A state purchasing office equips about 300 benches a year in technical colleges and inclusive workshops. These places solder pins and leads on small batches of boards, and the joints vary with the person and the hour. They need a desktop soldering robot with two tables and a pair of wire-fed irons. A trainee loads one table while work on the other is soldered.

Offers are compared on price and upkeep over ten years. Wearing motion parts must therefore be on open sale, and drives and guides must be serviced with hand tools. The first job is a module of 29.8 × 21.8 mm, loaded six to a table. Benches have 230 V, air at 5 bar and fume extraction. Two people carry the robot in.

| Need | Target or limit |
|---|---|
| Volume | 300 a year |
| Price, complete | at most €9,000 |
| Working travel | 500 mm across, 300 mm front to back at each table, 100 mm vertical, 290° of turn |
| Speed, unloaded | 1,000 mm/s level, 300 mm/s vertical, 300°/s |
| Payload | 15 kg on each table, 5 kg of tool on the head |
| Repeatability at the tip | 0.05 mm |
| Work carrier | 150 × 180 mm |
| Spacing of paired joints | 20 to 50 mm, set by hand |
| Solder wire | 0.6 to 1.2 mm, at least 40 mm/s, without spitting flux |
| Tips | up to 500 °C, cleaned automatically |
| Space, with leads and moving parts, without mains plugs | 1,100 wide × 800 deep × 1,000 mm high |
| Mass, complete | at most 85 kg |
| Power | 600 W |
| Emergency stop | cuts drives and heaters; a raised tool stays up |

The designer's answer:

**What a full load asks**

A loaded table moves about 17.4 kg: 15 kg of work and an estimated 2.4 kg of table. The cross carriage moves about 16.2 kg, which is 8.3 kg of carriage, 2.9 kg of lifting slide and head, and a 5 kg tool. At 1,000 mm/s the table holds ½ × 17.4 × 1² = 8.7 J, and this sets the end stops. Soldering itself needs only a few newtons, so acceleration and stiffness decide the sizes.

**Tables move, the bridge stands still**

A bridge that travels front to back would need no moving tables. It would carry its beam (about 4.8 kg) as well as the 16.2 kg, need a drive on both sides, and sweep over the table being loaded. I fix the bridge and give each table its own 300 mm axis. The tables are 168 × 200 mm and have an M4 grid. The tips reach from the fixture plate's surface to 100 mm above it.

**Belts and steppers for €9,000**

A ball screw of 10 mm lead would have to turn at 6,000 rpm for 1,000 mm/s. A 20-tooth pulley on a 3 mm pitch belt moves 60 mm a turn, so 1,000 rpm is enough. Servos would add perhaps €300 an axis, or €1,500 over five axes, a sixth of the price. All axes are therefore open-loop steppers that home on optical switches.

The 2 N m motor gives 2 / 0.00955 = 209 N at standstill, and I rate it at 125 N. That accelerates a loaded table at 125 / 17.4 = 7.2 m/s², before friction. Force falls to an estimated 70 N at top speed. Assuming 10 N of friction, the rotor lags by about 0.01 mm, since a full step is 0.3 mm.

Round guide shafts would be cheaper, but they sag between their ends. Each table runs on two 12 mm profile rails and the carriage on two 15 mm rails, with four blocks each. One rail of each pair lies against dowels.

**A lift that must not fall**

A belt also lifts the head, at 48 mm a turn. Slide and tool weigh 7.9 × 9.81 = 78 N. A tension spring takes 10 N of that at the top of the stroke and about 35 N at the bottom. The motor is rated at 105 N, so at least 37 N is left for acceleration, or 4.7 m/s² before friction. A belt doesn't hold a load by itself, so the motor has a power-off brake: 2 N m / 0.00764 m = 262 N.

**Tips 411 mm below their bearing**

The turning shaft has a pair of 7002 angular contact bearings with centres 38 mm apart. The tips hang 411 mm below the lower one, so a micrometre of play there becomes 12 at the tip. The pair is therefore preloaded, with two spacers ground to one length.

The stainless shaft is 20 mm thick below the bearings. A side force of 1 N at the tip bends it by (407³ − 253³) / 3EI = 0.011 mm. A 0.45 N m motor drives it through 20:60 teeth and is rated at 0.9 N m at the shaft. A 5 kg tool with a 70 mm radius of gyration has 0.0245 kg m², so it reaches 300°/s in 0.14 s.

**Two irons on level slots**

A plate with fixed holes would suit only one spacing. Each iron instead clamps in two level slots, which set the tips 16 to 60 mm apart. Each iron also floats 4 mm on a small rail against a spring, so two uneven pads both get contact. The heaters take 150 W each, half of the power limit.

**Piercing the wire**

Smooth rollers would feed the wire but leave the flux sealed in, and it spits when heated. A hardened toothed blade pierces the wire against a grooved wheel. At 300°/s its 19.6 mm diameter feeds 300/360 × π × 19.6 = 51 mm/s. The 90° groove centres every wire size under the blade.

**Solder beads on the deck**

Falling beads would ruin rails and belts. Stainless deck strips turn up 8 mm along each table axis, and a folded cover overhangs those edges. The saddle reaches the table through the gap between them with wings 6 mm thick, 1 mm clear above and below. At the left end of the bridge two air jets blow the tips clean into a cup, and a blower draws off fume and dust. Fixed jets would clean only tips about 22 mm apart, so each jet slides in a level slot and is set with its iron, from 20 to 50 mm apart. One spanner does it from behind, as the nut inside can't turn. The cup is 86 mm wide and stands 5 mm clear of the left table. Brushes would wear and need replacing.

**Making 300 a year**

A die-casting tool of €20,000 would add €67 to each robot in its first year, for one part. None of our own pieces is cast or moulded.

- Beam and columns are 6063 extrusions. A solid billet for the beam would weigh 15 kg to leave 4.8 kg. The section carries the rail wall and the corner bosses for the end screws.
- Side plates, beds, saddles and slides are milled 6061, which also serves the mass limit. Inside corners are kept round for the cutter.
- Tray, front panel and hoods are 1.5 mm steel, laser-cut, folded and powder coated. The deck strips and table covers are stainless.
- Fixture plates and nests are phenolic laminate, which solder doesn't wet.

Rails, bearings, motors, belts, dampers, irons, drivers and supplies are bought in common sizes.

**Leads to a turning head**

Eleven leads pass through a drag chain on the beam, with a bend radius of about 40 mm. Nine climb inside the hollow left column. The two iron leads come from the separate heater station and hang outside it. Leads and feed tubes loop freely to the head, so a pin stops the shaft about 23° beyond its range, before they wind up.

**Assembly and service**

The base frame comes first, then the left column, the finished beam and the right column. Each table axis is built on the bench and lowered onto dowels. The tray brings the electrics in from below. Front panel, deck, tables, cleaner, lifting unit, covers, feeders and head follow. On the linear axes a key reaches each belt's jack screw through a hole in a cover, cap or column. The turning axis' belt is tensioned by shifting its motor in slots.

**Check against the brief**

- Volume: met; no process needs a larger batch.
- Price: not costed, nor is ten years' upkeep; both must be before the offer, with the lives of tips, blades, belts and bearings. Steppers, belts, common bought parts and the absence of moulds serve it.
- Travel: met, at 500, 300, 100 mm and 290°.
- Speed: to be tested; the pulley ratios allow it.
- Payload: to be tested. Force and brake suffice, but at full speed the stops are tight. The table's 8.7 J is close to the damper's 9 J, and a motor still pushing adds 70 N × 7 mm = 0.5 J, which takes it just past that. A 5 kg tool stopped from 1,000 mm/s in 7 mm brings 357 N on average. With its centre at the shaft's lower end that is 357 × 185 / 331 = 200 MPa in the shaft's 15 mm journal, and more if it hangs lower. The peak can be double the average, which is past the yield of 303 stainless at about 240 MPa, so the motion card must cap level moves at 150 mm/s unless table and head are set as empty. A full table then brings ½ × 17.4 × 0.15² = 0.2 J and its motor at most 125 N × 7 mm = 0.9 J, together 1.1 J. A gentler blow also presses the damper in less. If its force rises evenly, to 2 × 9 J / 7 mm = 2,571 N, the carriage's 0.18 J and its motor press it in by 1.4 mm, to 512 N. Less the motor's 125 N, that slows 16.2 kg at 24 m/s². The tool then brings at most 119 N, which is 67 MPa in the journal, or 148 MPa with its centre as low as the tips. The journal's step is drawn sharp, which raises both, and must get a radius. The damper's real force has to be measured.
- Repeatability: to be tested. At 125 N the columns sway 125 × 484³ / 24EI = about 0.04 mm, so the motion card must let the head settle before it solders; the test must show for how long.
- Carrier and modules: carrier met, with 168 × 200 mm. There are six nests a table, but their 30 × 22 mm pockets have corners of 3.3 mm radius, which must be relieved unless the module's own are rounded by 3 mm.
- Joint spacing: met, 16 to 60 mm.
- Wire: size and speed met, at 51 mm/s; spitting to be tested.
- Tips: 500 °C met by the bought station. Cleaning is to be tested: at 5 bar a jet should press on the tip with over 50 kPa, and solder clings with about 1 kPa. The cup takes 20 to 50 mm spacing, with the jets set to the irons: tips 50 mm apart take up at most 63 mm of the cup's 68 mm mouth, even with the irons at their full lean.
- Space: met without screens, at about 975 × 720 × 878 mm. Screens and their open doors must fit into the 125 mm of width, 80 mm of depth and 122 mm of height that are left.
- Mass: estimated at 71 kg; to be weighed. Without the 6 kg station two people still carry about 33 kg each, over the 25 kg of ISO 11228-1, so the robot must come apart into lighter loads.
- Power: estimated at 300 W for the robot and 300 W for the irons, with no margin; to be measured. The supplies can give 500 W, so the card must keep large loads from running together.
- Fume extraction: missed. The blower has only a dross filter and blows out under the tray; its outlet, and an intake at the tables, must be joined to the bench's extraction.
- Emergency stop: the relay cuts drives and heaters and drops the brake; to be tested.
- Parts on open sale: met for guides, belts, bearings and motors; missed for the belts' idlers, the springs and the feeders' wheels and gears, which are our own. Bought idlers, catalogue springs and stock gears must replace them; would the buyer accept published drawings for the wheels?
- Hand-tool service: met for belts, motors and rails; missed for the bearings in the idlers, the feeders' grooved wheels and the turning axis, which are pressed in. Each comes off whole with a key, so we sell spares with their bearings in, which adds to the upkeep; a workshop with a press can renew the old ones with bearings on open sale. Whether that is enough is for the buyer to say.

There is no guard or light curtain round the tables, where a trainee loads beside a moving table. The robot must carry screens of its own, with an interlocked door at each table that, while open, keeps that table still and both the head and the other table out of reach. The way to the cleaner crosses the left table, so cleaning must wait while that door is open; the feed tubes hang forward over both tables and must be led clear of the screens. Their price has to be worked out, and 14 kg are left for them.

**Not yet for a trainee's hands**

The model that follows has neither the screens and their doors nor the bought idlers, springs and gears. It also lacks the links to the fume extraction, the split into lighter loads, the journal's radius and the relief in the nests' corners. These and the screens hold up its release; the parts for upkeep must be settled before the offer.

design.py (build123d, millimetres) builds the pieces and their assembly, and ends with product, the parts list, where each made piece names the folder of its shop programs. Its other words: bodies: what moves as one, the first standing still; joins: how the copies of a body hold; joints: a tree, each at 0 in the pose drawn; stops: copies that meet at the end of a range; couples: gears, screws, belts and cables; springs: their two ends; cables: drawn only; order: each copy with the way it comes from, and how far; show: about six seconds of the product at work; beside: lies by the product; carries: the load of its use; yearly: how many are made in a year; spec: the ratings, loads, sizes and flows of such a product; drives: what moves each axis; tools: tool points with their payload; tolerances: datums, sizes and fits that matter, by piece. Part 1 of 5:

FILE: design.py
"""Desktop soldering robot: two tables (Y1, Y2), a bridge (X), a quill (Z, R), twin irons and two wire feeders."""

import math
from functools import cache

from build123d import *


EAST, WEST, BACK, FRONT, UP, DOWN = (1, 0, 0), (-1, 0, 0), (0, 1, 0), (0, -1, 0), (0, 0, 1), (0, 0, -1)
SIDES = (-1, 1)

# Standard screws and holes
PITCH = {3: 0.5, 4: 0.7, 5: 0.8, 6: 1, 8: 1.25, 10: 1.5}
CLEARANCE = {3: 3.4, 4: 4.5, 5: 5.5, 6: 6.6, 8: 9, 10: 11}
COUNTERBORE = {3: 6, 4: 8, 5: 9.5, 6: 11}
CAP_HEAD = {3: (5.5, 2.5), 4: (7, 3), 5: (8.5, 4), 6: (10, 5), 8: (13, 6)}  # ISO 4762: across, key
CLINCH = {3: (4.2, 6.3, 1.5), 4: (5.4, 7.9, 2)}  # shank, body, height
SINK = 2.24  # ISO 10642 head, in diameters
LEAD_IN, PRESS, SLOT_PLAY, BEARING_PRESS = 0.5, 0.02, 0.02, 0.01  # bearing seats are M7
SHEET, BEND_R = 1.5, 1.5
EDGE_BREAK = 0.3  # on the cut edges of large sheets and the sawn ends of profiles

# Base
BASE_W, BASE_D, BASE_Z, DECK_Z, SLOPE = 700, 680, 30, 142, 37
SIDE_T = 10
INNER = BASE_W / 2 - SIDE_T
SKIN = INNER - 0.2  # half width of the sheet covers
FLOOR_Z, FRAME_Z = BASE_Z + SHEET, DECK_Z - SHEET
SEAM_Z = 65
BAR_T, BAR_YS, BAR_SCREW_ZS = 20, (80, 420, 640), (55, 118)
BAR_WINDOWS, WINDOW_Z, WINDOW_H = ((-162, 220), (0, 80), (162, 220)), 73, 46  # middle and width of each cable way
FOOT_X, FOOT_D, FOOT_H, FOOT_STUD = 293, 47, 11, 50
TRAY_SCREW_X, DECK_SCREW_XS, REAR_SCREW_Y, REAR_FLANGE = 180, (-328, 0, 328), 669, 20
PANEL_FLANGE_Y, TAB_D, TAB_TOP, TAB_Y, TAB_ZS = 50, 24, 96, 15, (73, 88)
BUTTON_XS, BUTTON_D, STOP_X, STOP_D = (-122, 125, 172, 207, 242, 312), 19, 277, 22
DISPLAY_X, DISPLAY_CUT = -241, (92, 30)
STRIP_Z, ROCKER_X, ROCKER_CUT, DSUB_X, DSUB_PITCH, USB_X, USB_PITCH = 50, -254, (28, 22), -196, 25, -137, 28
REAR_Z, FAN_D, FAN_PITCH, INLET_X, INLET_CUT, INLET_PITCH, LINK_X, LINK_D = 73, 60, 50, 230, (28, 45), 38, -200, 16
AIR_X, AIR_D = -168, 12  # compressed air inlet

# Electrics on the tray: middle and screw pattern of each
DRIVER_SCREWS = ((0, -56), (0, 56))
DRIVEN = ("X", "Z", "Y1", "R", "Y2", "left feed", "right feed")
DRIVER_AT = {  # x, y and turn: each lies under a deck strip, clear of the Y beds
    "X": (-246, 343, 0), "right feed": (246, 343, 0), "Z": (0, 170, -90), "R": (0, 250, -90), "left feed": (0, 330, -90), "Y1": (0, 472, -90), "Y2": (0, 552, -90)}
MOTOR_SUPPLY, MOTOR_SUPPLY_AT = (215, 115, 30), (215, 490)
LOGIC_SUPPLY, LOGIC_SUPPLY_AT = (159, 97, 30), (160, 180)
SUPPLY_SCREWS = [(x, y) for x in (-60, 60) for y in (-25, 25)]
RELAY_AT, RELAY_SCREWS = (295, 170), ((0, -50), (0, 50))
FUSES_AT, FUSES_SCREWS = (268, 256), ((-55, 0), (55, 0))
VALVE_AT, VALVE_SCREWS = (-250, 452), ((-27, 0), (27, 0))
BLOWER_AT, BLOWER_H, BLOWER_SCREWS = (-250, 582), 62, [(x, y) for x in (-38, 38) for y in (-38, 38)]
EARTH_AT, PANEL_EARTH_AT = (290, 590), (60, 44)
EARTH_LUGS = {"inlet": 180, "motor supply": 225, "logic supply": 270, "panel": 315, "frame": 90}  # the way that each lug points, from the lowest up
CARD, CARD_AT, CARD_RISE = (160, 100, 1.6), (-262, 185), 10  # it lies lengthwise, under the left deck
CARD_HOLES = [(x, y) for x in (-75, 75) for y in (-45, 45)]
CARD_PLUGS = {  # middle of each socket on the motion card
    **{f"{axis} driver": (-57 + 19 * k, 44) for k, axis in enumerate(DRIVEN)},
    **{name: (-57 + 19 * k, 32) for k, name in enumerate(("X home", "Z home", "Y1 home", "R home", "Y2 home", "left wire", "right wire"))},
    **{f"button {k + 1}": (-10 + 12 * k, -44) for k in range(6)},
    "display": (-57, -44), "pendant": (-39, -44), "USB": (-24, -44), "station": (-73, 18), "brake": (-73, 2), "blower": (-73, -12), "fan": (-73, -26),
    "air valve": (-73, 31), "supply": (73, -4), "stop": (73, -28), "relay": (73, 16), "Z alarm": (73, 29)}

# Belt axes, in their own frame: u along the travel, v across, w up from the rails' seat
RAILS = {9: (6.5, 20, 10, 20, 29, 15, 10, 3.5), 12: (8, 25, 13, 27, 35, 20, 15, 4.5), 15: (10, 40, 16, 32, 42, 25, 20, 4.5)}  # MGN: rail height, pitch, height over the block, its width, length, holes across and along, counterbore
SEAT_T, OVERRUN, RAIL_PIN = 10, 3, 4
NEMA23, NEMA17 = (56.4, 47.14, 38.1, 8), (42.3, 31, 22, 5)  # frame, hole square, pilot, shaft
AXIS_SHAFT_L, R_MOTOR_SHAFT_L, FEED_SHAFT_L, SHAFT_FLAT = 30, 24, 32, 0.5  # each shaft runs right through its pulley or blade
MOTOR_SEAT, MOTOR_POCKET, MOTOR_FLANGE = 5.5, (59, 57.4, 6.5), 5  # the X and Y motors are sunk into their seats, which brings the belt to 20 from the flange
BELT_PITCH, BELT_BACK, CORD = 3, 1.2, 0.38  # HTD 3M
BELT_FOOT, BELT_TOP, FLANGE_T, LONG_TEETH, Z_TEETH, R_TEETH = 7, 22, 0.8, 20, 16, (20, 60)
IDLER_D, IDLER_RIM, IDLER_W, IDLER_BORE = 18.34, 24, 16, 11
SMALL_BEARING, AXLE_L, SPACER_D, SPACER_L = (5, 13, 4, 7.6), 14, 7.5, 5.9  # 695: bore, outside, width, inner ring
SMALL_SEAT = SMALL_BEARING[1] - BEARING_PRESS
IDLER_BOSS, IDLER_SEAT, SHIM = (11.5, 10), 11, (5.1, 7, 1)
SLIDE_T, SLIDE_W, SLIDE_BACK, SLIDE_NOSE, SLIDE_LUG, SLIDE_SCREWS = 5, 24, 37, 9, 8, ((-22, -6), (-22, 6))
JACK_W, JACK_GAP, JACK_T, JACK_H, JACK_SCREW_V, KEY_WAY = 10, 6, 8, 14, 9, 5.5
Y_JACK_W, Y_JACK_SUNK, Y_KEY_WAY = 21, 4, 4  # the Y axes' jack screws lie above the deck
CLAMP_L, CLAMP_T, CLAMP_FOOT, CLAMP_TOP, CLAMP_SCREW_U, CLAMP_SCREW_W, CLAMP_FIX_U, CLAMP_PLATE_T, CLAMP_TEETH = 38, 11, BELT_FOOT, 29, 12, 25.5, 5, 2, 12
FLAG_T, FLAG_L, FLAG_W, FLAG_SCREWS, FLAG_SCREW_W = 1, 26, (11, 30), (7, 13), 24
SENSOR_PITCH, SENSOR_GAP, SENSOR_LEAD = 19, 12, 17
DAMPER_D, DAMPER_L, DAMPER_W = 17, 16, 25  # it takes 9 J in 7 mm; rails, belt clamps and flags have room for that stroke, and on Z for the 2 mm that its slide needs
STOP_BLOCK, STOP_FOOT, STOP_SCREW_U = (10, 17, 34), (14, 7), -7

# Y axes and tables
Y_X, Y_SEAT, Y_TRAVEL, Y_FRONT = 122, 125, 300, 185
Y_POSE = {"Y1": 365, "Y2": 185}
Y_MID = Y_FRONT + Y_TRAVEL / 2
Y_RAIL_V, Y_RAIL_L, Y_BLOCK_U, Y_MOTOR_U, Y_PIN_U = 33, 420, 30, 580, 175
BED_V, BED_SCREW_V = 58, 52
Y_COVER_U, Y_COVER_V, Y_COVER_TOP, Y_COVER_LIP, Y_COVER_SCREW = (50, 620), 60, 40, 8.5, (45, 24)
UPSTAND, UPSTAND_YS = 8, (53, 617)  # the decks' edges are turned up under the Y covers, and keep solder beads out of the base
Y_END_US = (Y_COVER_U[0] + SHEET + JACK_T / 2, Y_COVER_U[1] - SHEET - JACK_T / 2)
Y_END_V, Y_END_H, Y_END_SCREW_V = 55, 36, 36
Y_IDLER_U = Y_END_US[0] + JACK_T / 2 + JACK_GAP + SLIDE_BACK
SADDLE_U, SADDLE_V, SADDLE_TOP, SADDLE_GROOVE, WING_W, POST_V, POST_TOP = 57, 49, 36, 18, (24.5, 30.5), (62, 72), 47
TABLE, TABLE_SCREWS = (168, 200, 8), [(x, y) for x in (-67, 67) for y in (-37.5, 37.5)]
TABLE_Z, GRID, TABLE_PIN_Y = Y_SEAT + POST_TOP, 25, 88
SADDLE_PINS = [(s * sum(POST_V) / 2, GRID / 2) for s in SIDES]  # x and y on the table
FIXTURE_T, FIXTURE_SCREWS = 12, [(x, y) for x in (-2.5 * GRID, 2.5 * GRID) for y in (-3 * GRID, 3 * GRID)]
NEST, NEST_SUNK, NEST_POCKET, NESTS = (42, 34, 24), 2, (30, 22, 4), [(x, y) for x in (-58, 0, 58) for y in (-40, 40)]
NEST_NOTCH = (10, 14, 7)  # for a finger at either end: from the middle, wide, deep

# Bridge
COLUMN_W, COLUMN_D, COLUMN_Y, COLUMN_TOP, CAP_T = 30, 100, 440, 726, 6
COLUMN_WALL, COLUMN_INNER = 6, 12
COLUMN_BOLT_YS, COLUMN_BOLT_ZS, CAP_SCREW_YS = (455, 525), (48, 124), (450, 468)
CAP_SCREW_X = 7
COLUMN_PIN_Y = COLUMN_Y + COLUMN_D / 2
WAY_Y, WAY_W, FOOT_WAY_Z, WAY_H, BEAM_WAY_Y = 496, 62, 86, 40, 511  # cable ways in the left column
BEAM_Z, BEAM_V, X_SEAT = 677, 51, 477
BEAM_D, BEAM_WALL, BEAM_LIP, BEAM_BOSS_V = COLUMN_Y + COLUMN_D - X_SEAT, 5, (3, 14), 36
BEAM_SCREWS = [(v, w) for v in (-43, 43) for w in (-16, -51)]
BEAM_PINS = [(v, -5) for v in (-43, 43)]
BEAM_COVER, BEAM_GROOVE_V, BEAM_COVER_SCREW = (80, 6), 20, (368, 26)
X_TRAVEL, X_POSE = 500, -10
X_RAIL_V, X_RAIL_L, X_BLOCK_U, X_MOTOR_U, X_SEAT_W, X_PIN_U = 31, 630, 33, 293, 17, 220
X_HOOD, X_HOOD_SCREW_V, X_WINDOW = (74, 66, 28), 43, 62
CARRIAGE_U, CARRIAGE_V, CARRIAGE_TOP, CARRIAGE_GROOVE, RIB_W, RIB_TOP = 62, 60, 35, 14, 12, 47
CARRIAGE_SCREWS, CARRIAGE_PINS = [(u, v) for u in (-50, 50) for v in (-54, 54)], ((-25, -54), (-25, 54))
LINK, CHAIN_H, CHAIN_W, CHAIN_Y, CHAIN_X, CHAIN_LINKS, BEND_X, TROUGH_T, TROUGH_SCREW_X = 25, 21, 62, 505, -339, 16, 211, 3, 344.5
BEND_ANGLES = (0, 18, 54, 90, 126, 162, 180)
CHAIN_LOW = BEAM_Z + BEAM_V + TROUGH_T + CHAIN_H / 2
CHAIN_HIGH = CHAIN_LOW + sum(LINK * math.sin(math.radians(a)) for a in BEND_ANGLES)
CHAIN_EAR = (22, 20)  # the moving end's screws: across and up

# Z unit: x counts from the carriage's middle
Z_COVER_W, Z_COVER_Y, Z_COVER_Z, Z_COVER_R, Z_CAP_T = 120, 265, (583, 878), 3, 6
PLATE_Y = X_SEAT - RIB_TOP
Z_SEAT, PLATE_V = PLATE_Y - SEAT_T, Z_COVER_W / 2 - SHEET
Z_COVER_SCREW_ZS, Z_HOOD_SCREW_ZS, Z_CAP_SCREW_YS, Z_CAP_SCREW_X = (650, 765), (832, 854), (282, 310), 16
Z_PANEL_Y = 296  # the cover's right side is a panel of its own, as the brake can't fold so deep a channel
Z_HOOD_Z, Z_HOOD_BACK = 806, 548
Z_RANGE = (-30, 70)
Z_RAIL_V, Z_RAIL_U, Z_RAIL_L, Z_BLOCK_US, Z_PIN_U = -6, 705, 230, (650, 712), 80
Z_BELT_V, Z_MOTOR_U, Z_IDLER_U, Z_CLAMP_U, Z_DAMPER_V = 30, 843, 648, 716, -41
Z_SLIDE_U, Z_ARM_U, Z_SLIDE_V, Z_ARM_V, Z_LUG_V, Z_FOOT_V, Z_SHELF = (626, 736), 695, 31, 44, 48, 14, 26
Z_WAY, SPRING_X, SPRING_Y, SPRING_ZS, SPRING_D, SPRING_WIRE, ANCHOR_D = (860, -31, 11), 48.5, 375, (651, 862), 16, 1.4, 8
LEAD_CLIP_AT = (25, 345)  # its screw in the top cap

# R spindle
R_Y, R_RANGE, SHAFT_D, SHAFT_Z = 350, 145, 20, 448
R_BEARING, HOUSING_H, HOUSING_LIP, HOUSING_R, HOUSING_FLANGE, HOUSING_X, LIP_D = (15, 32, 9, 20.4), 50, 3, 20, 16, 31, 27  # a matched pair of 7002, back to back
R_SEAT, R_NIP = R_BEARING[1] - PRESS, 0.1  # the seat is N6, and the outer rings stand proud of it for the motor plate to clamp
HOUSING_PIN_ZS = (5, 45)
HOUSING_Z, HOUSING_BACK = Z_SLIDE_U[0], Z_SEAT - CARRIAGE_TOP - R_Y
HOUSING_SCREWS, R_PLATE_SCREWS = [(x, z) for x in (-26, 26) for z in (10, 40)], ((-15.5, -15.5), (15.5, -15.5), (-15.5, 27), (15.5, 27))
R_PLATE_Z, R_PLATE_T, R_PLATE_X, R_CENTRES = HOUSING_Z + HOUSING_H + R_NIP, 5, 23, 58.4  # for a belt of 243
R_PULLEY_Z, R_BELT_W, SHAFT_NECK, SHAFT_TOP, R_STOP_Z, FLAT_L, VANE_R, VANE_THREAD = 688.5, 9, 12, 722, 705, 10, 27, 8
VANE_TURN = 15  # the vane's edge lies in the sensor's beam at R = 0
VANE_SPIGOT, VANE_WASHER, TOOL_D, TOOL_FLAT = (8, 1.3), (4.3, 12, 1), 18, 1  # vane and head each sit on a spigot with a flat

# Head: heights along an iron count from its tip
TIP_X, TIP_Z, LEAN = 11, 222, 6
HEAD_W, HEAD_CLAMP_H, HEAD_CLAMP_NOSE, HEAD_SCREW_Y, SLIT = 36, 27, 24, -17, 1.5
HANGER_Y, HANGER_T, HANGER_Z, HANGER_SCREW_X, HANGER_FOOT_W, HANGER_TAPER_ZS = 38, 10, 316, 10, 26, (362, 372)
ARC_T, ARC_RS, ARC_END, ARC_SCREW_ZS = 6, (105, 143), 21, (337, 355)
HOLDER_SCREW_ZS, SLOT_TIP_XS = (114, 134), (5.5, 30)  # where a tip stands with its iron at either end of the slots
HANGER_PINS, ARC_PINS = [(s * 11, SHAFT_Z + HEAD_CLAMP_H / 2 + s * 9) for s in SIDES], [(s * 8, sum(ARC_SCREW_ZS) / 2 + s * 14) for s in SIDES]  # x and z
HOLDER_W, HOLDER_Y, HOLDER_Z, HOLDER_LUGS, LUG_Y = 22, (24, HANGER_Y - ARC_T), (90, 165), (96, 154), 9
IRON_RAIL_Z, IRON_RAIL_L, IRON_BLOCK_Z, IRON_FLOAT, IRON_SPRING_Y, IRON_SPRING_Z, FLOAT_COIL = 124, 55, 118, 4, 13, (145, 158), (4, 0.4)
IRON_D, IRON_L, BARREL_Z, RING_Z, RING_Y, RING_SCREW_Y = 16, 178, 43, (138, 150), (-25, 17), -12.5
TIP_L, TIP_D, TIP_POINT, TIP_CONE, TIP_COLLAR, HEATER = 34, 8, 1.6, 16, (10, 3), (4, 20)
ROD_D, ROD_AT, ROD_Z = 4, (7, -20), (28, 150)
JAW_T, JAW_W, JAW_REACH, JAW_SLIT = 7, 9, 6, 1
NEEDLE_ANGLE, NEEDLE_AIM, NEEDLE_SPAN = 45, -1, (13, 78)  # it aims at the point's front edge, and stands so far back that tip and sleeve nut come off past it

# Wire feeders: a counts outward from the carriage's middle, d forward from the plate
FEEDER_A, FEEDER_Z, FEEDER_Y, FEEDER_T = (70, 162), (600, 807), 340, 6
POST_A, POST_ZS, POST_D, POST_THREAD, FEEDER_BAR, BAR_SCREW_X = 79, (607, 795), 14, 12, (176, 20, 8), 48
WIRE_A, WIRE_D, WHEEL_Z = 149, 23, 690
GEAR_M, GEAR_TEETH, BACKLASH, GEAR_D, GEAR_W, HUB_D = 1, 20, 0.1, 15, 4, 12
WHEEL_PITCH = GEAR_M * GEAR_TEETH
BLADE_A, PINCH_A = WIRE_A - WHEEL_PITCH / 2, WIRE_A + WHEEL_PITCH / 2
BLADE_M, BLADE_TEETH, BLADE_W, BLADE_EDGE, BLADE_DISC, BLADE_SPAN, BLADE_SCREW_D = 0.4, 47, 0.6, 0.1, 17, (2, 26), 8
PINCH_D, PINCH_GROOVE, PINCH_BORE = 21.6, (19.7, 0.2), 9  # root and its width of a 90 degree V, which centres wire of 0.6 to 1.2 under the blade
LEVER_T, LEVER_W, PIVOT_Z, LEVER_END_A, LEVER_SPRING_A, LEVER_LIFT, LEVER_COIL = 8, 10, 716, 96, 101, 2, (4.8, 0.7)
PIVOT_A = PINCH_A - 2
YOKE_A, YOKE_Z, YOKE_GAP_TOP, YOKE_SCREW_ZS, LEVER_SPRING_Z = (84, 93, 108), (680, 733), 725, (688, 724), (691, 713)
GUIDE, GUIDE_Z, GUIDE_SCREW_A, NOZZLE_D, NOZZLE_GAP, SENSOR_Z = (20, 12, 30), 655, 6, 6, 8, 733
NOZZLE_HEAD, NOZZLE_THREAD, NOZZLE_MOUTH, FITTING_L, TUBE_D, WIRE_BORE = (9, 10), 6.5, 3.2, 12, 3, 1.5
GUARD_A, GUARD_Z, GUARD_D, GUARD_T, GUARD_POSTS = (71, 146), (647, 743), 35, 3, [(a, z) for a in (77, 128) for z in (654, 736)]
SPINDLE_AT, SPINDLE_D, SPINDLE_L, RELIEF = (132, 793), 10, 64, (4.6, 2)  # for a spool to DIN 46399 K63
LEAD_D, CLIP_A, CLIP_ZS, CLIP_REACH, CLIP_D, CLIP_T = 5.5, 76, (625, 775), 10.7, 8, 2  # clips for the iron's lead

# Tip cleaner and heater station
CUP, CUP_X, CUP_Z, CUP_WALL, CUP_MOUTH = (86, 56, 42), -254, 163, 8, (68, 38)
CUP_SHIFT, CLEAN_X, CLEAN_Z = 4, -X_TRAVEL / 2, -28  # the hollow lies off centre, under the head at the end of X
JET_XS, JET_Z, JET_NOSE, JET_L, AIR_TUBE_D = [CLEAN_X + s * TIP_X for s in SIDES], 33, 19, 15, 4  # an air jet behind each tip
JET_SET, JET_WALL, JET_BAY = (10, 25), 4, (66, 24, 3.5)  # how far from the middle each jet can be set; the wall there, and the bay for the nuts inside it
CUP_LID_SCREWS, CUP_SCREW_YS, CUP_SCREW_Z, CUP_PORT_Z = ((-38.5, 23.5), (38.5, -23.5)), (-11, 11), 16, 21
CUP_FOOT, CUP_BRACKET_T, CUP_BRACKET_H, CUP_FOOT_XS = (43, 40), 6, 45, (-330, -312)
HOSE_GROMMET, TUBE_GROMMET = (11, 16), (4.5, 8)  # bore and hole
STATION, STATION_AT, FASCIA = (136, 240, 299), (-479, 430), (114, 268)


# Features that many pieces share

ON_BASE = (Align.CENTER, Align.CENTER, Align.MIN)


def block(x0, x1, y0, y1, z0, z1, mode=Mode.ADD):
    with Locations(((x0 + x1) / 2, (y0 + y1) / 2, (z0 + z1) / 2)):
        Box(abs(x1 - x0), abs(y1 - y0), abs(z1 - z0), mode=mode)


def boss(d, z0, z1, at=(0, 0), mode=Mode.ADD):
    with Locations((*at, (z0 + z1) / 2)):
        Cylinder(d / 2, abs(z1 - z0), mode=mode)


def outline(*points):
    with BuildLine() as line:
        Polyline(*points, close=True)
    make_face(line.edges())


def turned(*profile):
    """A body of revolution about Z from (diameter, z) points."""
    with BuildSketch(Plane.XZ) as half:
        outline(*[(d / 2, z) for d, z in profile])
    revolve(half.sketch, Axis.Z)


def holes(points, way, d, depth, point=False, mouth=0):
    """Holes from points along way; point: they end in the drill's cone; mouth: diameter of a 90 degree countersink."""
    with Locations(*[Plane(p, z_dir=way) for p in points]):
        Cylinder(d / 2, depth, align=ON_BASE, mode=Mode.SUBTRACT)
        if mouth:
            Cone(mouth / 2, d / 2, (mouth - d) / 2, align=ON_BASE, mode=Mode.SUBTRACT)
        if point:
            with Locations((0, 0, depth)):
                Cone(d / 2, 0, d / 2 / math.tan(math.radians(70)), align=ON_BASE, mode=Mode.SUBTRACT)


def tapped(points, way, m, depth):
    """Blind threads, drilled three pitches deeper."""
    holes(points, way, m - PITCH[m], depth + 3 * PITCH[m], point=True)
    holes(points, way, m, depth)


def counterbored(points, way, m, depth, sunk):
    holes(points, way, CLEARANCE[m], depth)
    holes(points, way, COUNTERBORE[m], sunk)


def countersunk(points, way, m, depth):
    holes(points, way, CLEARANCE[m], depth, mouth=SINK * m)


def fitted(points, way, d, depth, blind=0):
    """Reamed or bored to size, with a lead-in; blind: how much deeper a blind one is drilled."""
    if blind:
        holes(points, way, round(d - 0.25, 1), depth + blind, point=True)
    holes(points, way, d, depth, mouth=d + 2 * LEAD_IN)


def dowelled(pair, way, d, depth, blind=0):
    """For two dowels: a reamed hole that locates, and a slot in line with it that only clocks."""
    hole, slot = map(Vector, pair)
    fitted([hole], way, d, depth, blind)
    with BuildSketch(Plane(slot, x_dir=slot - hole, z_dir=way)) as plan:
        SlotCenterToCenter(2, d + SLOT_PLAY)
    extrude(plan.sketch, amount=depth, mode=Mode.SUBTRACT)


def level(points, z):
    return [(x, y, z) for x, y in points]


def square(pitch, at=(0, 0)):
    return [(at[0] + x * pitch / 2, at[1] + y * pitch / 2) for x in SIDES for y in SIDES]


def shifted(points, by):
    return [(x + by[0], y + by[1]) for x, y in points]


def on_card(point):
    return (CARD_AT[0] + point[1], CARD_AT[1] - point[0])


def band(path, left, right):
    """The two edges of a strip along a path of straight lines."""
    points = [Vector(p) for p in path]
    normals = [Vector(0, 0, 1).cross(b - a).normalized() for a, b in zip(points, points[1:])]
    mitres = [(a + b) / (1 + a.dot(b)) for a, b in zip(normals[:1] + normals, normals + normals[-1:])]
    return [[p + m * side for p, m in zip(points, mitres)] for side in (left, -right)]


def folded(plane, skin, start, end, t=SHEET, r=BEND_R):
    """Bent sheet that lies to the left of the line skin, from start to end along the plane's normal."""
    inner, outer = band(skin, t, 0)
    with BuildSketch(plane.offset(start)) as section:
        outline(*outer, *inner[::-1])
        for k in range(1, len(skin) - 1):
            to_left = (outer[k] - outer[k - 1]).cross(outer[k + 1] - outer[k]).Z > 0
            fillet(section.vertices().sort_by_distance(outer[k])[0], r + t * to_left)
            fillet(section.vertices().sort_by_distance(inner[k])[0], r + t * (not to_left))
    extrude(section.sketch, amount=end - start, dir=plane.z_dir)


def break_edges(sheet, size):
    """Chamfers a sheet's outline and slots on both faces; round holes stay square. Size 0 leaves the piece as the laser cuts it."""
    across = lambda edge: abs(edge.length - SHEET) < 1e-6
    if size:
        chamfer([edge for face in sheet.faces() if any(map(across, face.edges())) for edge in face.edges() if not across(edge) and not edge.is_closed], size)


def break_ends(profile, axis, size):
    """Chamfers both sawn ends of a profile, inside and out."""
    if size:
        ends = profile.faces().sort_by(axis)
        chamfer(ends[0].edges() + ends[-1].edges(), size)


def corners(sketch, *points):
    return [sketch.vertices().sort_by_distance((*p, 0))[0] for p in points]


def hexagon(plane, across, depth, mode=Mode.ADD):
    with BuildSketch(plane) as section:
        RegularPolygon(across / 2, 6, major_radius=False)
    extrude(section.sketch, amount=depth, mode=mode)


def involute(module, teeth, backlash):
    """Outline of a 20 degree spur gear with a tooth on +X."""
    r, pressure = module * teeth / 2, math.radians(20)
    base, root, top = r * math.cos(pressure), r - 1.25 * module, r + module
    roll = lambda q: math.tan(a := math.acos(min(base / q, 1))) - a
    half = lambda q: (math.pi * module / 2 - backlash) / (2 * r) + roll(r) - roll(q)
    polar = lambda q, a: (q * math.cos(a), q * math.sin(a))
    with BuildLine() as line:
        for k in range(teeth):
            a, step = 2 * math.pi * k / teeth, 2 * math.pi / teeth
            for side in SIDES:
                ThreePointArc(*[polar(q, a + side * half(q)) for q in (root, r, top)])
            Line(polar(top, a - half(top)), polar(top, a + half(top)))
            Line(polar(root, a + half(root)), polar(root, a + step - half(root)))
    make_face(line.edges())


def pitch_r(teeth):
    return teeth * BELT_PITCH / (2 * math.pi)


def tip_r(teeth):
    return pitch_r(teeth) - CORD


def rail_holes(size, length, u, vs):
    count = int((length - 10) // RAILS[size][1]) + 1
    return [(u + (k - (count - 1) / 2) * RAILS[size][1], v) for v in vs for k in range(count)]


def block_holes(size, us, vs):
    across, along = RAILS[size][5:7]
    return [(u + i * along / 2, v + j * across / 2) for u in us for v in vs for i in SIDES for j in SIDES]


def clamp_holes(teeth, u=0, v=0):
    return [(u + s * CLAMP_FIX_U, v + tip_r(teeth) - CLAMP_T / 2) for s in SIDES]


def sensor_holes(at):
    return [(at[0], at[1] + s * SENSOR_PITCH / 2) for s in SIDES]


def jack_holes(idler):
    return [(idler[0] - SLIDE_BACK - JACK_GAP - JACK_T / 2, idler[1] + s * JACK_SCREW_V) for s in SIDES]


def flag_holes(u, v, way):
    return [(u, v + way * s, FLAG_SCREW_W) for s in FLAG_SCREWS]


def stop_frames(dampers):
    """Each stop block: its face lies at x = 0, and its damper points to -x."""
    return [Pos(u + way * DAMPER_L, v) * Rot(Z=90 - 90 * way) for u, v, way in dampers]


def stop_holes(dampers, x):
    return [(u + way * (DAMPER_L + x), v) for u, v, way in dampers]


def rail_pins(size, v, us):
    """Two dowels that the master rail is pushed against."""
    return [(u, v + size / 2 + RAIL_PIN / 2) for u in us]


def drive_seat(motor, seat, idler, sensor, lead_way, pins, dampers):
    """What the seat of each belt axis carries: a NEMA 23 face, the idler's slide, the home sensor with a hole for its lead, the master rail's pins, and the end stops."""
    if seat < SEAT_T:
        with BuildSketch(Plane.XY.offset(-SEAT_T)) as pocket:
            with Locations(motor):
                RectangleRounded(*MOTOR_POCKET)
        extrude(pocket.sketch, amount=SEAT_T - seat, mode=Mode.SUBTRACT)
    fitted([(*motor, -seat)], UP, NEMA23[2] + 0.1, seat)
    holes(level(square(NEMA23[1], motor), 0), DOWN, 4, seat)
    holes(level(shifted(SLIDE_SCREWS, idler), 0), DOWN, 4, SEAT_T)
    holes(level(stop_holes(dampers, STOP_SCREW_U), 0), DOWN, 5, SEAT_T)
    fitted(level(pins + stop_holes(dampers, STOP_BLOCK[0] / 2), 0), DOWN, RAIL_PIN - PRESS, SEAT_T)
    holes(level(sensor_holes(sensor), 0), DOWN, 3, SEAT_T)
    holes([(sensor[0] + lead_way * SENSOR_LEAD, sensor[1], 0)], DOWN, 7, SEAT_T)


# Where the parts of the three kinds of belt axis stand, in (u, v)
Y_REACH, X_REACH = Y_TRAVEL / 2 + OVERRUN + SADDLE_U, X_TRAVEL / 2 + OVERRUN + CARRIAGE_U
Y_AXIS = dict(motor=(Y_MOTOR_U, 0), seat=MOTOR_SEAT, idler=(Y_IDLER_U, 0), sensor=(Y_MID - Y_REACH - SENSOR_GAP, -Y_RAIL_V), lead_way=-1,
              pins=rail_pins(12, Y_RAIL_V, (Y_MID - Y_PIN_U, Y_MID + Y_PIN_U)), dampers=[(Y_MID + s * Y_REACH, Y_RAIL_V, s) for s in SIDES])
X_AXIS = dict(motor=(X_MOTOR_U, 0), seat=MOTOR_SEAT, idler=(-X_MOTOR_U, 0), sensor=(X_REACH + SENSOR_GAP, X_RAIL_V), lead_way=1,
              pins=rail_pins(15, -X_RAIL_V, (-X_PIN_U, X_PIN_U)), dampers=[(s * X_REACH, -X_RAIL_V, s) for s in SIDES])
Z_HIGHEST = Z_SLIDE_U[1] + Z_RANGE[1] + OVERRUN
Z_AXIS = dict(motor=(Z_MOTOR_U, Z_BELT_V), seat=SEAT_T, idler=(Z_IDLER_U, Z_BELT_V + tip_r(Z_TEETH) - IDLER_D / 2), sensor=(Z_HIGHEST + 8 + SENSOR_GAP, Z_RAIL_V), lead_way=1,
              pins=rail_pins(15, Z_RAIL_V, (Z_RAIL_U - Z_PIN_U, Z_RAIL_U + Z_PIN_U)),
              dampers=[(Z_ARM_U + Z_RANGE[0] - OVERRUN, Z_DAMPER_V, -1), (Z_HIGHEST, Z_DAMPER_V, 1)])
SLOPE_RISE = SLOPE - SHEET
CONSOLE = Plane((0, SLOPE_RISE / 2, FRAME_Z - SLOPE_RISE / 2), x_dir=EAST, z_dir=(0, -1, 1))
DECK_SCREWS = [(x, y) for x in DECK_SCREW_XS for y in (*BAR_YS[:2], REAR_SCREW_Y)]
DECK_SEAM = Y_X + Y_END_V + 1  # under the Y covers' outer lips
CARD_SCREWS = [on_card(p) for p in CARD_HOLES]


# Base

def side_plate(side):
    """Lies flat: x along the robot's depth, y up; its outer face is z = 0 on the left plate and z = SIDE_T on the right one."""
    outer, inward = (SIDE_T, DOWN) if side > 0 else (0, UP)
    with BuildPart() as plate:
        with BuildSketch():
            outline((0, BASE_Z), (BASE_D, BASE_Z), (BASE_D, DECK_Z), (SLOPE, DECK_Z), (0, DECK_Z - SLOPE))
            if side < 0:
                with Locations((WAY_Y, FOOT_WAY_Z)):
                    RectangleRounded(WAY_W, WAY_H, 7, mode=Mode.SUBTRACT)
        extrude(amount=SIDE_T)
        counterbored([(y, z, outer) for y in BAR_YS for z in BAR_SCREW_ZS], inward, 6, SIDE_T, 6)
        countersunk([(TAB_Y, z, outer) for z in TAB_ZS], inward, 3, SIDE_T)
        holes([(y, z, outer) for y in COLUMN_BOLT_YS for z in COLUMN_BOLT_ZS], inward, CLEARANCE[8], SIDE_T)
        fitted([(COLUMN_PIN_Y, z, outer) for z in COLUMN_BOLT_ZS], inward, 6 - PRESS, SIDE_T)
    return plate.part


def make_left_side_plate():
    return side_plate(-1)


def make_right_side_plate():
    return side_plate(1)


def make_cross_bar():
    """Lies flat, y up. The Y beds lie in its two notches."""
    seat, mid = Y_SEAT - SEAT_T, BAR_T / 2
    with BuildPart() as bar:
        with BuildSketch() as face:
            with Locations((0, (FLOOR_Z + FRAME_Z) / 2)):
                Rectangle(2 * INNER, FRAME_Z - FLOOR_Z)
            with Locations(*[(s * Y_X, FRAME_Z) for s in SIDES]):
                RectangleRounded(2 * BED_V + 14, 2 * (FRAME_Z - seat), 6.5, mode=Mode.SUBTRACT)
            for x, width in BAR_WINDOWS:
                with Locations((x, WINDOW_Z)):
                    RectangleRounded(width, WINDOW_H, 10, mode=Mode.SUBTRACT)
        extrude(amount=BAR_T)
        for s in SIDES:
            tapped([(s * INNER, z, mid) for z in BAR_SCREW_ZS], (-s, 0, 0), 6, 18)
        tapped([(s * Y_X + v * BED_SCREW_V, seat, mid) for s in SIDES for v in SIDES], FRONT, 5, 12)
        fitted([(s * Y_X, seat, mid) for s in SIDES], FRONT, 5 - PRESS, 12, blind=0.5)
        tapped([(x, FRAME_Z, mid) for x in DECK_SCREW_XS], FRONT, 4, 10)
        tapped([(EARTH_AT[0], WINDOW_Z, BAR_T)], DOWN, 4, 10)
        tapped([(s * TRAY_SCREW_X, FLOOR_Z, mid) for s in SIDES], BACK, 4, 10)
        tapped([(s * FOOT_X, FLOOR_Z, mid) for s in SIDES], BACK, 10, 24)
    return bar.part


def make_tray(edge=EDGE_BREAK):
    """Floor, the strip under the front panel, and the rear wall."""
    with BuildPart() as tray:
        folded(Plane.YZ, [(0, SEAM_Z - 0.5), (0, BASE_Z), (BASE_D, BASE_Z), (BASE_D, FRAME_Z), (BASE_D - REAR_FLANGE, FRAME_Z)], -SKIN, SKIN)
        with BuildSketch(Plane.XZ.offset(-BASE_D)):  # fan grille, IEC inlet, station socket and air inlet
            with Locations((0, REAR_Z)):
                for k in range(-3, 4):
                    with Locations((0, 7 * k)):
                        SlotOverall(2 * round(math.sqrt(27 ** 2 - (7 * k) ** 2)), 4.5)
            with Locations(*square(FAN_PITCH, (0, REAR_Z))):
                Circle(CLEARANCE[4] / 2)
            with Locations((INLET_X, REAR_Z)):
                RectangleRounded(*INLET_CUT, 1)
            with Locations(*[(INLET_X + s * INLET_PITCH / 2, REAR_Z) for s in SIDES]):
                Circle(CLINCH[3][0] / 2)
            with Locations((LINK_X, REAR_Z)):
                Circle(LINK_D / 2 + 0.15)
            with Locations((AIR_X, REAR_Z)):
                Circle(AIR_D / 2 + 0.15)
        extrude(amount=SHEET, mode=Mode.SUBTRACT)
        with BuildSketch(Plane.XY.offset(BASE_Z)):  # air inlet, and the blower's outlet
            with Locations((0, 110)), GridLocations(14, 0, 30, 1):
                SlotOverall(26, 5, rotation=90)
            with Locations(BLOWER_AT), GridLocations(9, 0, 5, 1):
                SlotOverall(40, 5, rotation=90)
        extrude(amount=SHEET, mode=Mode.SUBTRACT)
        holes([(s * FOOT_X, y, BASE_Z) for s in SIDES for y in BAR_YS[::2]], UP, CLEARANCE[10], SHEET)
        holes([(s * TRAY_SCREW_X, y, BASE_Z) for s in SIDES for y in BAR_YS], UP, CLEARANCE[4], SHEET)
        holes(level(shifted(SUPPLY_SCREWS, MOTOR_SUPPLY_AT) + shifted(SUPPLY_SCREWS, LOGIC_SUPPLY_AT), BASE_Z), UP, CLEARANCE[3], SHEET)
        holes(level(tray_nuts() + CARD_SCREWS, BASE_Z), UP, CLINCH[3][0], SHEET)
        holes([(*EARTH_AT, BASE_Z)], UP, 4, SHEET)
        holes([(x, REAR_SCREW_Y, FRAME_Z) for x in DECK_SCREW_XS], DOWN, CLINCH[4][0], SHEET)
        break_edges(tray, edge)
        with BuildSketch(Plane.XZ):
            with Locations((ROCKER_X, STRIP_Z)):
                Rectangle(*ROCKER_CUT)
            with Locations((DSUB_X, STRIP_Z)):
                RectangleRounded(18, 10, 2)  # D-sub 9
            with Locations((USB_X, STRIP_Z)):
                RectangleRounded(15, 8, 1)  # USB A
            with Locations(*[(x + s * pitch / 2, STRIP_Z) for x, pitch in ((DSUB_X, DSUB_PITCH), (USB_X, USB_PITCH)) for s in SIDES]):
                Circle(CLEARANCE[3] / 2)
        extrude(amount=-SHEET, mode=Mode.SUBTRACT)
    return tray.part


def driver_frame(axis):
    x, y, turn = DRIVER_AT[axis]
    return Pos(x, y, FLOOR_Z) * Rot(Z=turn)


def tray_nuts():
    drivers = [tuple((driver_frame(axis) * Pos(*p)).position)[:2] for axis in DRIVEN for p in DRIVER_SCREWS]
    return drivers + shifted(RELAY_SCREWS, RELAY_AT) + shifted(FUSES_SCREWS, FUSES_AT) + shifted(VALVE_SCREWS, VALVE_AT) + shifted(BLOWER_SCREWS, BLOWER_AT)


def make_front_panel(edge=EDGE_BREAK):
    with BuildPart() as panel:
        folded(Plane.YZ, [(PANEL_FLANGE_Y, FRAME_Z), (SLOPE_RISE, FRAME_Z), (0, DECK_Z - SLOPE), (0, SEAM_Z)], -SKIN, SKIN)
        for s in SIDES:  # a tab against each side plate, with a relief above it
            block(s * (INNER - 5), s * INNER, 0, SHEET, SEAM_Z, TAB_TOP + 2, Mode.SUBTRACT)
            folded(Plane.XY, [(s * (INNER - 8), 0), (s * INNER, 0), (s * INNER, TAB_D)][::s], SEAM_Z, TAB_TOP)
            holes([(s * INNER, TAB_Y, z) for z in TAB_ZS], (-s, 0, 0), CLINCH[3][0], SHEET)
        break_edges(panel, edge)
        with BuildSketch(CONSOLE):
            with Locations(*[(x, 0) for x in BUTTON_XS]):
                Circle(BUTTON_D / 2 + 0.1)
            with Locations((STOP_X, 0)):
                Circle(STOP_D / 2 + 0.15)
            with Locations((DISPLAY_X, 0)):
                Rectangle(*DISPLAY_CUT)
        extrude(amount=-SHEET, mode=Mode.SUBTRACT)
        holes([(*PANEL_EARTH_AT, FRAME_Z)], DOWN, 4, SHEET)  # earth stud
    return panel.part


def deck_strip(left, right):
    with BuildPart() as deck:
        with BuildSketch():
            with Locations(((left + right) / 2, (SLOPE + BASE_D) / 2)):
                RectangleRounded(right - left, BASE_D - SLOPE, 1)
        extrude(amount=SHEET)
        holes([(x, y, 0) for x, y in DECK_SCREWS if left < x < right], UP, CLEARANCE[4], SHEET)
    return deck.part


def upstand(x, way):
    """Turns up a deck's edge at x, with a relief at either end; the deck lies toward way."""
    (front, back), root = UPSTAND_YS, x + way * (SHEET + BEND_R + 0.5)
    block(x, root, front - 1, back + 1, 0, SHEET, Mode.SUBTRACT)
    folded(Plane.XZ, [(x, UPSTAND), (x, 0), (root, 0)][::way], -back, -front)


def make_deck(edge=EDGE_BREAK):
    """The middle strip, notched for both Y axes. Five of the drivers lie under it."""
    with BuildPart() as deck:
        add(deck_strip(0.4 - DECK_SEAM, DECK_SEAM - 0.4))
        with BuildSketch():
            with Locations(*[(s * DECK_SEAM, sum(Y_COVER_U) / 2) for s in SIDES]):
                Rectangle(4 * (DECK_SEAM - Y_X), Y_COVER_U[1] - Y_COVER_U[0] - 2)
        extrude(amount=SHEET, mode=Mode.SUBTRACT)
        for s in SIDES:
            upstand(s * (2 * Y_X - DECK_SEAM), -s)
        break_edges(deck, edge)
    return deck.part


def make_left_deck(edge=EDGE_BREAK):
    """Lies over the motion card, the air valve and the blower's filter."""
    with BuildPart() as deck:
        add(deck_strip(-SKIN, -DECK_SEAM))
        upstand(-DECK_SEAM, -1)
        break_edges(deck, edge)
        holes([(x, R_Y, 0) for x in CUP_FOOT_XS], UP, CLINCH[4][0], SHEET)
        holes([(*BLOWER_AT, 0)], UP, HOSE_GROMMET[1], SHEET)  # grommets for the hose and the air tubes
        holes([(x, VALVE_AT[1], 0) for x in JET_XS], UP, TUBE_GROMMET[1], SHEET)
    return deck.part


def make_right_deck(edge=EDGE_BREAK):
    """Lies over the supplies' terminals, the stop relay, the fuses and the earth stud."""
    with BuildPart() as deck:
        add(deck_strip(DECK_SEAM, SKIN))
        upstand(DECK_SEAM, 1)
        break_edges(deck, edge)
    return deck.part


# Pieces that the four belt axes share

def make_idler():
    low, seat = -FLANGE_T, IDLER_W / 2 + SMALL_BEARING[2]
    with BuildPart() as idler:
        turned((SMALL_SEAT + 2 * LEAD_IN, low), (IDLER_RIM, low), (IDLER_RIM, 0), (IDLER_D, 0), (IDLER_D, IDLER_W), (IDLER_RIM, IDLER_W), (IDLER_RIM, IDLER_W + FLANGE_T),
               (IDLER_BORE, IDLER_W + FLANGE_T), (IDLER_BORE, seat), (SMALL_SEAT, seat), (SMALL_SEAT, low + LEAD_IN))
    return idler.part


def sleeve(outer, bore, length):
    with BuildPart() as tube:
        boss(outer, 0, length)
        holes([(0, 0, 0)], UP, bore, length)
    return tube.part


def make_axle_spacer():
    return sleeve(SPACER_D, SMALL_BEARING[0] + 0.1, SPACER_L)


def make_idler_slide():
    """Its boss carries the belt's pull; the screw only clamps the bearings' inner rings onto it."""
    with BuildPart() as slide:
        with BuildSketch():
            with Locations(((SLIDE_NOSE - SLIDE_BACK) / 2, 0)):
                Rectangle(SLIDE_NOSE + SLIDE_BACK, SLIDE_W)
            with Locations(*SLIDE_SCREWS):
                SlotCenterToCenter(6, CLEARANCE[4], mode=Mode.SUBTRACT)
        extrude(amount=SLIDE_T)
        block(-SLIDE_BACK, SLIDE_LUG - SLIDE_BACK, -SLIDE_W / 2, SLIDE_W / 2, 0, Y_JACK_W + 4)
        boss(IDLER_BOSS[0], 0, IDLER_BOSS[1])
        boss(SPACER_D, 0, IDLER_SEAT)
        holes([(0, 0, 0)], UP, 5, IDLER_SEAT)
        holes([(-SLIDE_BACK, 0, w) for w in (JACK_W, Y_JACK_W)], EAST, 4, SLIDE_LUG)
    return slide.part


def make_jack_block():
    with BuildPart() as jack:
        Box(JACK_T, 2 * JACK_SCREW_V + 10, JACK_H, align=ON_BASE)
        holes([(0, s * JACK_SCREW_V, 0) for s in SIDES], UP, CLEARANCE[4], JACK_H)
        holes([(-JACK_T / 2, 0, JACK_W)], EAST, CLEARANCE[4], JACK_T)
    return jack.part


def make_stop_block():
    """Holds a damper in line with the carriage's end face. The screw under the damper takes the tilt of a blow, and the dowel its thrust."""
    (long, wide, high), (foot, thick) = STOP_BLOCK, STOP_FOOT
    with BuildPart() as stop:
        with BuildSketch(Plane.XZ) as side:
            outline((-foot, 0), (long, 0), (long, high), (0, high), (0, thick), (-foot, thick))
            fillet(corners(side, (0, thick)), 2.6)
        extrude(amount=wide / 2, both=True)
        holes([(STOP_SCREW_U, 0, thick)], DOWN, CLEARANCE[5], thick)
        fitted([(long / 2, 0, 0)], UP, RAIL_PIN, 7, blind=0.5)
        holes([(0, 0, DAMPER_W)], EAST, 4, long)
    return stop.part


def make_belt_clamp():
    """The belt's two ends lie with their teeth in the grooves of the face y = 0."""
    land = BELT_TOP + 0.5
    with BuildPart() as clamp:
        block(-CLAMP_L / 2, CLAMP_L / 2, -CLAMP_T, 0, CLAMP_FOOT, CLAMP_TOP)
        block(-CLAMP_L / 2, CLAMP_L / 2, 0, BELT_BACK, land, CLAMP_TOP)
        with BuildSketch(Plane.XZ):
            with Locations((0, CLAMP_FOOT)), GridLocations(BELT_PITCH, 0, CLAMP_TEETH, 1):
                SlotOverall(2 * (land - CLAMP_FOOT) - 0.4, 2.1, rotation=90)
        extrude(amount=1.3, mode=Mode.SUBTRACT)
        holes([(s * CLAMP_SCREW_U, BELT_BACK, CLAMP_SCREW_W) for s in SIDES], FRONT, 3, CLAMP_T + BELT_BACK)
        tapped([(s * CLAMP_FIX_U, -CLAMP_T / 2, CLAMP_TOP) for s in SIDES], DOWN, 4, 11)
    return clamp.part


def make_clamp_plate():
    with BuildPart() as plate:
        with BuildSketch():
            with Locations((0, (CLAMP_FOOT + CLAMP_TOP - 0.2) / 2)):
                RectangleRounded(CLAMP_L, CLAMP_TOP - 0.2 - CLAMP_FOOT, 1)
        extrude(amount=CLAMP_PLATE_T)
        holes([(s * CLAMP_SCREW_U, CLAMP_SCREW_W, 0) for s in SIDES], UP, CLEARANCE[3], CLAMP_PLATE_T)
    return plate.part


def make_home_flag():
    with BuildPart() as flag:
        folded(Plane.XY, [(0, FLAG_SCREWS[1] + 3.5), (0, -FLAG_T / 2), (FLAG_L, -FLAG_T / 2)], *FLAG_W, t=FLAG_T, r=FLAG_T)
        holes(flag_holes(0, 0, 1), EAST, CLEARANCE[3], FLAG_T)
    return flag.part


# Y axes and tables

def make_y_bed():
    """A dowel in the front cross bar locates it, and one in the rear bar squares it by a slot."""
    with BuildPart() as bed:
        block(Y_COVER_U[0] + SHEET, BAR_YS[-1] + BAR_T / 2, -BED_V, BED_V, -SEAT_T, 0)
        drive_seat(**Y_AXIS)
        holes(level(rail_holes(12, Y_RAIL_L, Y_MID, (-Y_RAIL_V, Y_RAIL_V)), 0), DOWN, 3, SEAT_T)
        holes([(u, s * BED_SCREW_V, 0) for u in BAR_YS for s in SIDES], DOWN, CLEARANCE[5], SEAT_T)
        holes([(u, s * Y_END_SCREW_V, 0) for u in Y_END_US for s in SIDES], DOWN, CLEARANCE[4], SEAT_T)
        dowelled([(u, 0, 0) for u in BAR_YS[::2]], DOWN, 5, SEAT_T)
    return bed.part


def make_y_end_block():
    """Carries an end of the Y cover."""
    with BuildPart() as end:
        Box(JACK_T, 2 * Y_END_V, Y_END_H, align=ON_BASE)
        counterbored([(-JACK_T / 2, 0, Y_JACK_W)], EAST, 4, JACK_T, Y_JACK_SUNK)
        holes([(-JACK_T / 2, s * Y_COVER_SCREW[0], Y_COVER_SCREW[1]) for s in SIDES], EAST, 4, JACK_T)
        tapped([(0, s * Y_END_SCREW_V, 0) for s in SIDES], UP, 4, 12)
    return end.part


def make_y_cover(edge=EDGE_BREAK):
    (front, back), top, foot = Y_COVER_U, Y_COVER_TOP, DECK_Z - Y_SEAT + 0.5
    clear = SHEET + BEND_R + 0.5
    with BuildPart() as cover:
        folded(Plane.YZ, [(Y_COVER_V, top - Y_COVER_LIP), (Y_COVER_V, top), (-Y_COVER_V, top), (-Y_COVER_V, top - Y_COVER_LIP)], front + clear, back - clear)
        folded(Plane.XZ, [(back, foot), (back, top), (front, top), (front, foot)], clear - Y_COVER_V, Y_COVER_V - clear)
        break_edges(cover, edge)
        holes([(front, s * Y_COVER_SCREW[0], Y_COVER_SCREW[1]) for s in SIDES], EAST, CLEARANCE[4], back - front)
        holes([(front, 0, Y_JACK_W)], EAST, Y_KEY_WAY, SHEET)  # a key reaches the jack screw and the idler slide's screws with the cover on
        holes(level(shifted(SLIDE_SCREWS, Y_AXIS["idler"]), top), DOWN, Y_KEY_WAY, SHEET)
    return cover.part


def make_saddle():
    """Rides on four blocks under the Y cover, and reaches round it with two posts."""
    seat = RAILS[12][2]
    half = [(SADDLE_GROOVE, CLAMP_TOP), (SADDLE_GROOVE, seat), (SADDLE_V, seat), (SADDLE_V, WING_W[0]), (POST_V[1], WING_W[0]), (POST_V[1], POST_TOP),
            (POST_V[0], POST_TOP), (POST_V[0], WING_W[1]), (SADDLE_V, WING_W[1]), (SADDLE_V, SADDLE_TOP)]
    with BuildPart() as saddle:
        with BuildSketch(Plane.YZ):
            outline(*half, *[(-v, w) for v, w in half[::-1]])
        extrude(amount=SADDLE_U, both=True)
        counterbored(level(block_holes(12, (-Y_BLOCK_U, Y_BLOCK_U), (-Y_RAIL_V, Y_RAIL_V)), SADDLE_TOP), DOWN, 3, SADDLE_TOP - seat, SADDLE_TOP - seat - 13)
        countersunk(level(clamp_holes(LONG_TEETH), SADDLE_TOP), DOWN, 4, SADDLE_TOP - CLAMP_TOP)
        tapped([(u, v, POST_TOP) for v, u in TABLE_SCREWS], DOWN, 5, 10)
        fitted([(y, -x, POST_TOP) for x, y in SADDLE_PINS], DOWN, 4 - PRESS, 10, blind=1)
        tapped(flag_holes(-SADDLE_U, -Y_RAIL_V, -1), EAST, 3, 6)
    return saddle.part


def make_table():
    with BuildPart() as table:
        with BuildSketch():
            RectangleRounded(*TABLE[:2], 3)
            with GridLocations(GRID, GRID, 6, 7):
                Circle(4 / 2, mode=Mode.SUBTRACT)  # M4 on a 25 mm grid
        extrude(amount=TABLE[2])
        countersunk(level(TABLE_SCREWS, TABLE[2]), DOWN, 5, TABLE[2])
        fitted([(0, s * TABLE_PIN_Y, TABLE[2]) for s in SIDES], DOWN, 4 - PRESS, TABLE[2])
        dowelled(level(SADDLE_PINS, TABLE[2]), DOWN, 4, TABLE[2])
    return table.part

def make_fixture_plate():
    with BuildPart() as fixture:
        with BuildSketch():
            RectangleRounded(*TABLE[:2], 3)
            with Locations((0, TABLE_PIN_Y)):
                SlotCenterToCenter(2, 4.1, rotation=90, mode=Mode.SUBTRACT)  # the second dowel only clocks it
        extrude(amount=FIXTURE_T)
        with BuildSketch(Plane.XY.offset(FIXTURE_T)):
            with Locations(*NESTS):
                RectangleRounded(NEST[0] + 0.3, NEST[1] + 0.3, 3.3)
        extrude(amount=-NEST_SUNK, mode=Mode.SUBTRACT)
        holes(level(NESTS, 0), UP, 4, FIXTURE_T)
        counterbored(level(FIXTURE_SCREWS, FIXTURE_T), DOWN, 4, FIXTURE_T, 7)
        holes([(0, -TABLE_PIN_Y, 0)], UP, 4.1, FIXTURE_T)
    return fixture.part


def make_nest():
    with BuildPart() as nest:
        with BuildSketch():
            RectangleRounded(*NEST[:2], 3.3)
        extrude(amount=NEST[2])
        with BuildSketch(Plane.XY.offset(NEST[2])):
            RectangleRounded(*NEST_POCKET[:2], 3.3)  # takes the work
        extrude(amount=-NEST_POCKET[2], mode=Mode.SUBTRACT)
        with BuildSketch(Plane.XY.offset(NEST[2])):
            with Locations(*[(s * (NEST_NOTCH[0] + NEST[0] / 2), 0) for s in SIDES]):
                RectangleRounded(NEST[0], NEST_NOTCH[1], 3.3)
        extrude(amount=-NEST_NOTCH[2], mode=Mode.SUBTRACT)
        counterbored([(0, 0, NEST[2])], DOWN, 4, NEST[2], NEST[2] - 12)
    return nest.part


# Bridge

def column_section(side):
    """x counts outward from the base's side."""
    with BuildSketch() as section:
        with Locations((side * COLUMN_W / 2, COLUMN_PIN_Y)):
            RectangleRounded(COLUMN_W, COLUMN_D, 2)
        with Locations((side * (COLUMN_INNER + COLUMN_W - COLUMN_WALL) / 2, COLUMN_PIN_Y)):
            RectangleRounded(COLUMN_W - COLUMN_INNER - COLUMN_WALL, COLUMN_D - 2 * COLUMN_WALL, 2, mode=Mode.SUBTRACT)
    return section.sketch


def column(side, edge):
    outward, inward = (side, 0, 0), (-side, 0, 0)
    with BuildPart() as post:
        extrude(Plane.XY.offset(BASE_Z) * column_section(side), amount=COLUMN_TOP - BASE_Z)
        break_ends(post, Axis.Z, edge)
        holes([(0, y, z) for y in COLUMN_BOLT_YS for z in COLUMN_BOLT_ZS], outward, 8, COLUMN_INNER)
        fitted([(0, COLUMN_PIN_Y, z) for z in COLUMN_BOLT_ZS], outward, 6, COLUMN_INNER)
        fitted([(0, X_SEAT - w, BEAM_Z + v) for v, w in BEAM_PINS], outward, 5, COLUMN_INNER)
        holes([(side * COLUMN_W, X_SEAT - w, BEAM_Z + v) for v, w in BEAM_PINS], inward, CLEARANCE[6], COLUMN_WALL)  # drill and reamer reach the beam's dowel holes through these
        counterbored([(side * COLUMN_W, X_SEAT - w, BEAM_Z + v) for v, w in BEAM_SCREWS], inward, 6, COLUMN_W, COLUMN_W - COLUMN_INNER)
        holes([(side * (BEAM_COVER_SCREW[0] - BASE_W / 2), COLUMN_Y, BEAM_Z + s * BEAM_COVER_SCREW[1]) for s in SIDES], BACK, 4, COLUMN_WALL)
        tapped([(side * CAP_SCREW_X, y, COLUMN_TOP) for y in CAP_SCREW_YS], DOWN, 4, 8)
        if side < 0:
            with BuildSketch(Plane.YZ):
                with Locations((WAY_Y, FOOT_WAY_Z)):
                    RectangleRounded(WAY_W, WAY_H, 7)
                with Locations((BEAM_WAY_Y - 4, BEAM_Z - 5)):
                    RectangleRounded(34, 64, 7)
            extrude(amount=-COLUMN_INNER, mode=Mode.SUBTRACT)
        else:
            holes([(COLUMN_W, X_SEAT - JACK_W, BEAM_Z)], inward, KEY_WAY, COLUMN_W)  # for the key that tensions the X belt
    return post.part


def make_left_column(edge=EDGE_BREAK):
    return column(-1, edge)


def make_right_column(edge=EDGE_BREAK):
    return column(1, edge)


def column_cap(side):
    with BuildPart() as cap:
        with BuildSketch():
            with Locations((side * COLUMN_W / 2, COLUMN_PIN_Y)):
                RectangleRounded(COLUMN_W, COLUMN_D, 2)
            if side < 0:
                with Locations((0, WAY_Y + 3)):
                    RectangleRounded(2 * (COLUMN_W - COLUMN_WALL), 44, 3, mode=Mode.SUBTRACT)  # the head's leads come up here
        extrude(amount=CAP_T)
        holes([(side * CAP_SCREW_X, y, CAP_T) for y in CAP_SCREW_YS], DOWN, CLEARANCE[4], CAP_T)
    return cap.part


def make_left_column_cap():
    return column_cap(-1)


def make_right_column_cap():
    return column_cap(1)


def beam_section(pad=0):
    """A box with a thick front wall for the rails, two lips, and a boss in each corner for the end screws. pad: stock on the rails' seats."""
    inside, back = BEAM_V - BEAM_WALL, BEAM_WALL - BEAM_D
    outer = [(BEAM_V - BEAM_LIP[0], 0), (BEAM_V - BEAM_LIP[0], BEAM_LIP[1]), (BEAM_V, BEAM_LIP[1]), (BEAM_V, -BEAM_D)]
    void = [(BEAM_BOSS_V, -SEAT_T), (BEAM_BOSS_V, -22), (inside, -22), (inside, -45), (BEAM_BOSS_V, -45), (BEAM_BOSS_V, back)]
    with BuildSketch() as section:
        outline(*outer, *[(-v, w) for v, w in outer[::-1]])
        Polygon(*[(-v, w) for v, w in void], *void[::-1], align=None, mode=Mode.SUBTRACT)
        fillet(section.vertices(), 0.8)
        if pad:
            with Locations(*[(s * X_RAIL_V, 0) for s in SIDES]):
                Rectangle(X_SEAT_W, 2 * pad)
    return section.sketch


def make_beam(edge=EDGE_BREAK):
    with BuildPart() as beam:
        extrude(Plane.YZ * beam_section(), amount=BASE_W / 2, both=True)
        break_ends(beam, Axis.X, edge)
        drive_seat(**X_AXIS)
        holes(level(rail_holes(15, X_RAIL_L, 0, (-X_RAIL_V, X_RAIL_V)), 0), DOWN, 3, SEAT_T)
        holes(level(jack_holes(X_AXIS["idler"]), 0), DOWN, 4, SEAT_T)
        tapped(level(sensor_holes(X_AXIS["sensor"])[1:], 0), DOWN, 3, SEAT_T)
        with BuildSketch(Plane.XY.offset(-BEAM_D)):
            with Locations(X_AXIS["motor"]):
                RectangleRounded(X_WINDOW + 6, X_WINDOW, 7)
        extrude(amount=BEAM_WALL, mode=Mode.SUBTRACT)
        tapped([(X_MOTOR_U, s * X_HOOD_SCREW_V, -BEAM_D) for s in SIDES], UP, 4, 8)
        holes([(s * TROUGH_SCREW_X, -BEAM_V, X_SEAT - BEAM_WAY_Y) for s in SIDES], BACK, 3, BEAM_WALL)
        for s in SIDES:
            tapped([(s * BASE_W / 2, v, w) for v, w in BEAM_SCREWS], (-s, 0, 0), 6, 15)
            fitted([(s * BASE_W / 2, v, w) for v, w in BEAM_PINS], (-s, 0, 0), 5 - PRESS, 10, blind=0.5)
    return beam.part
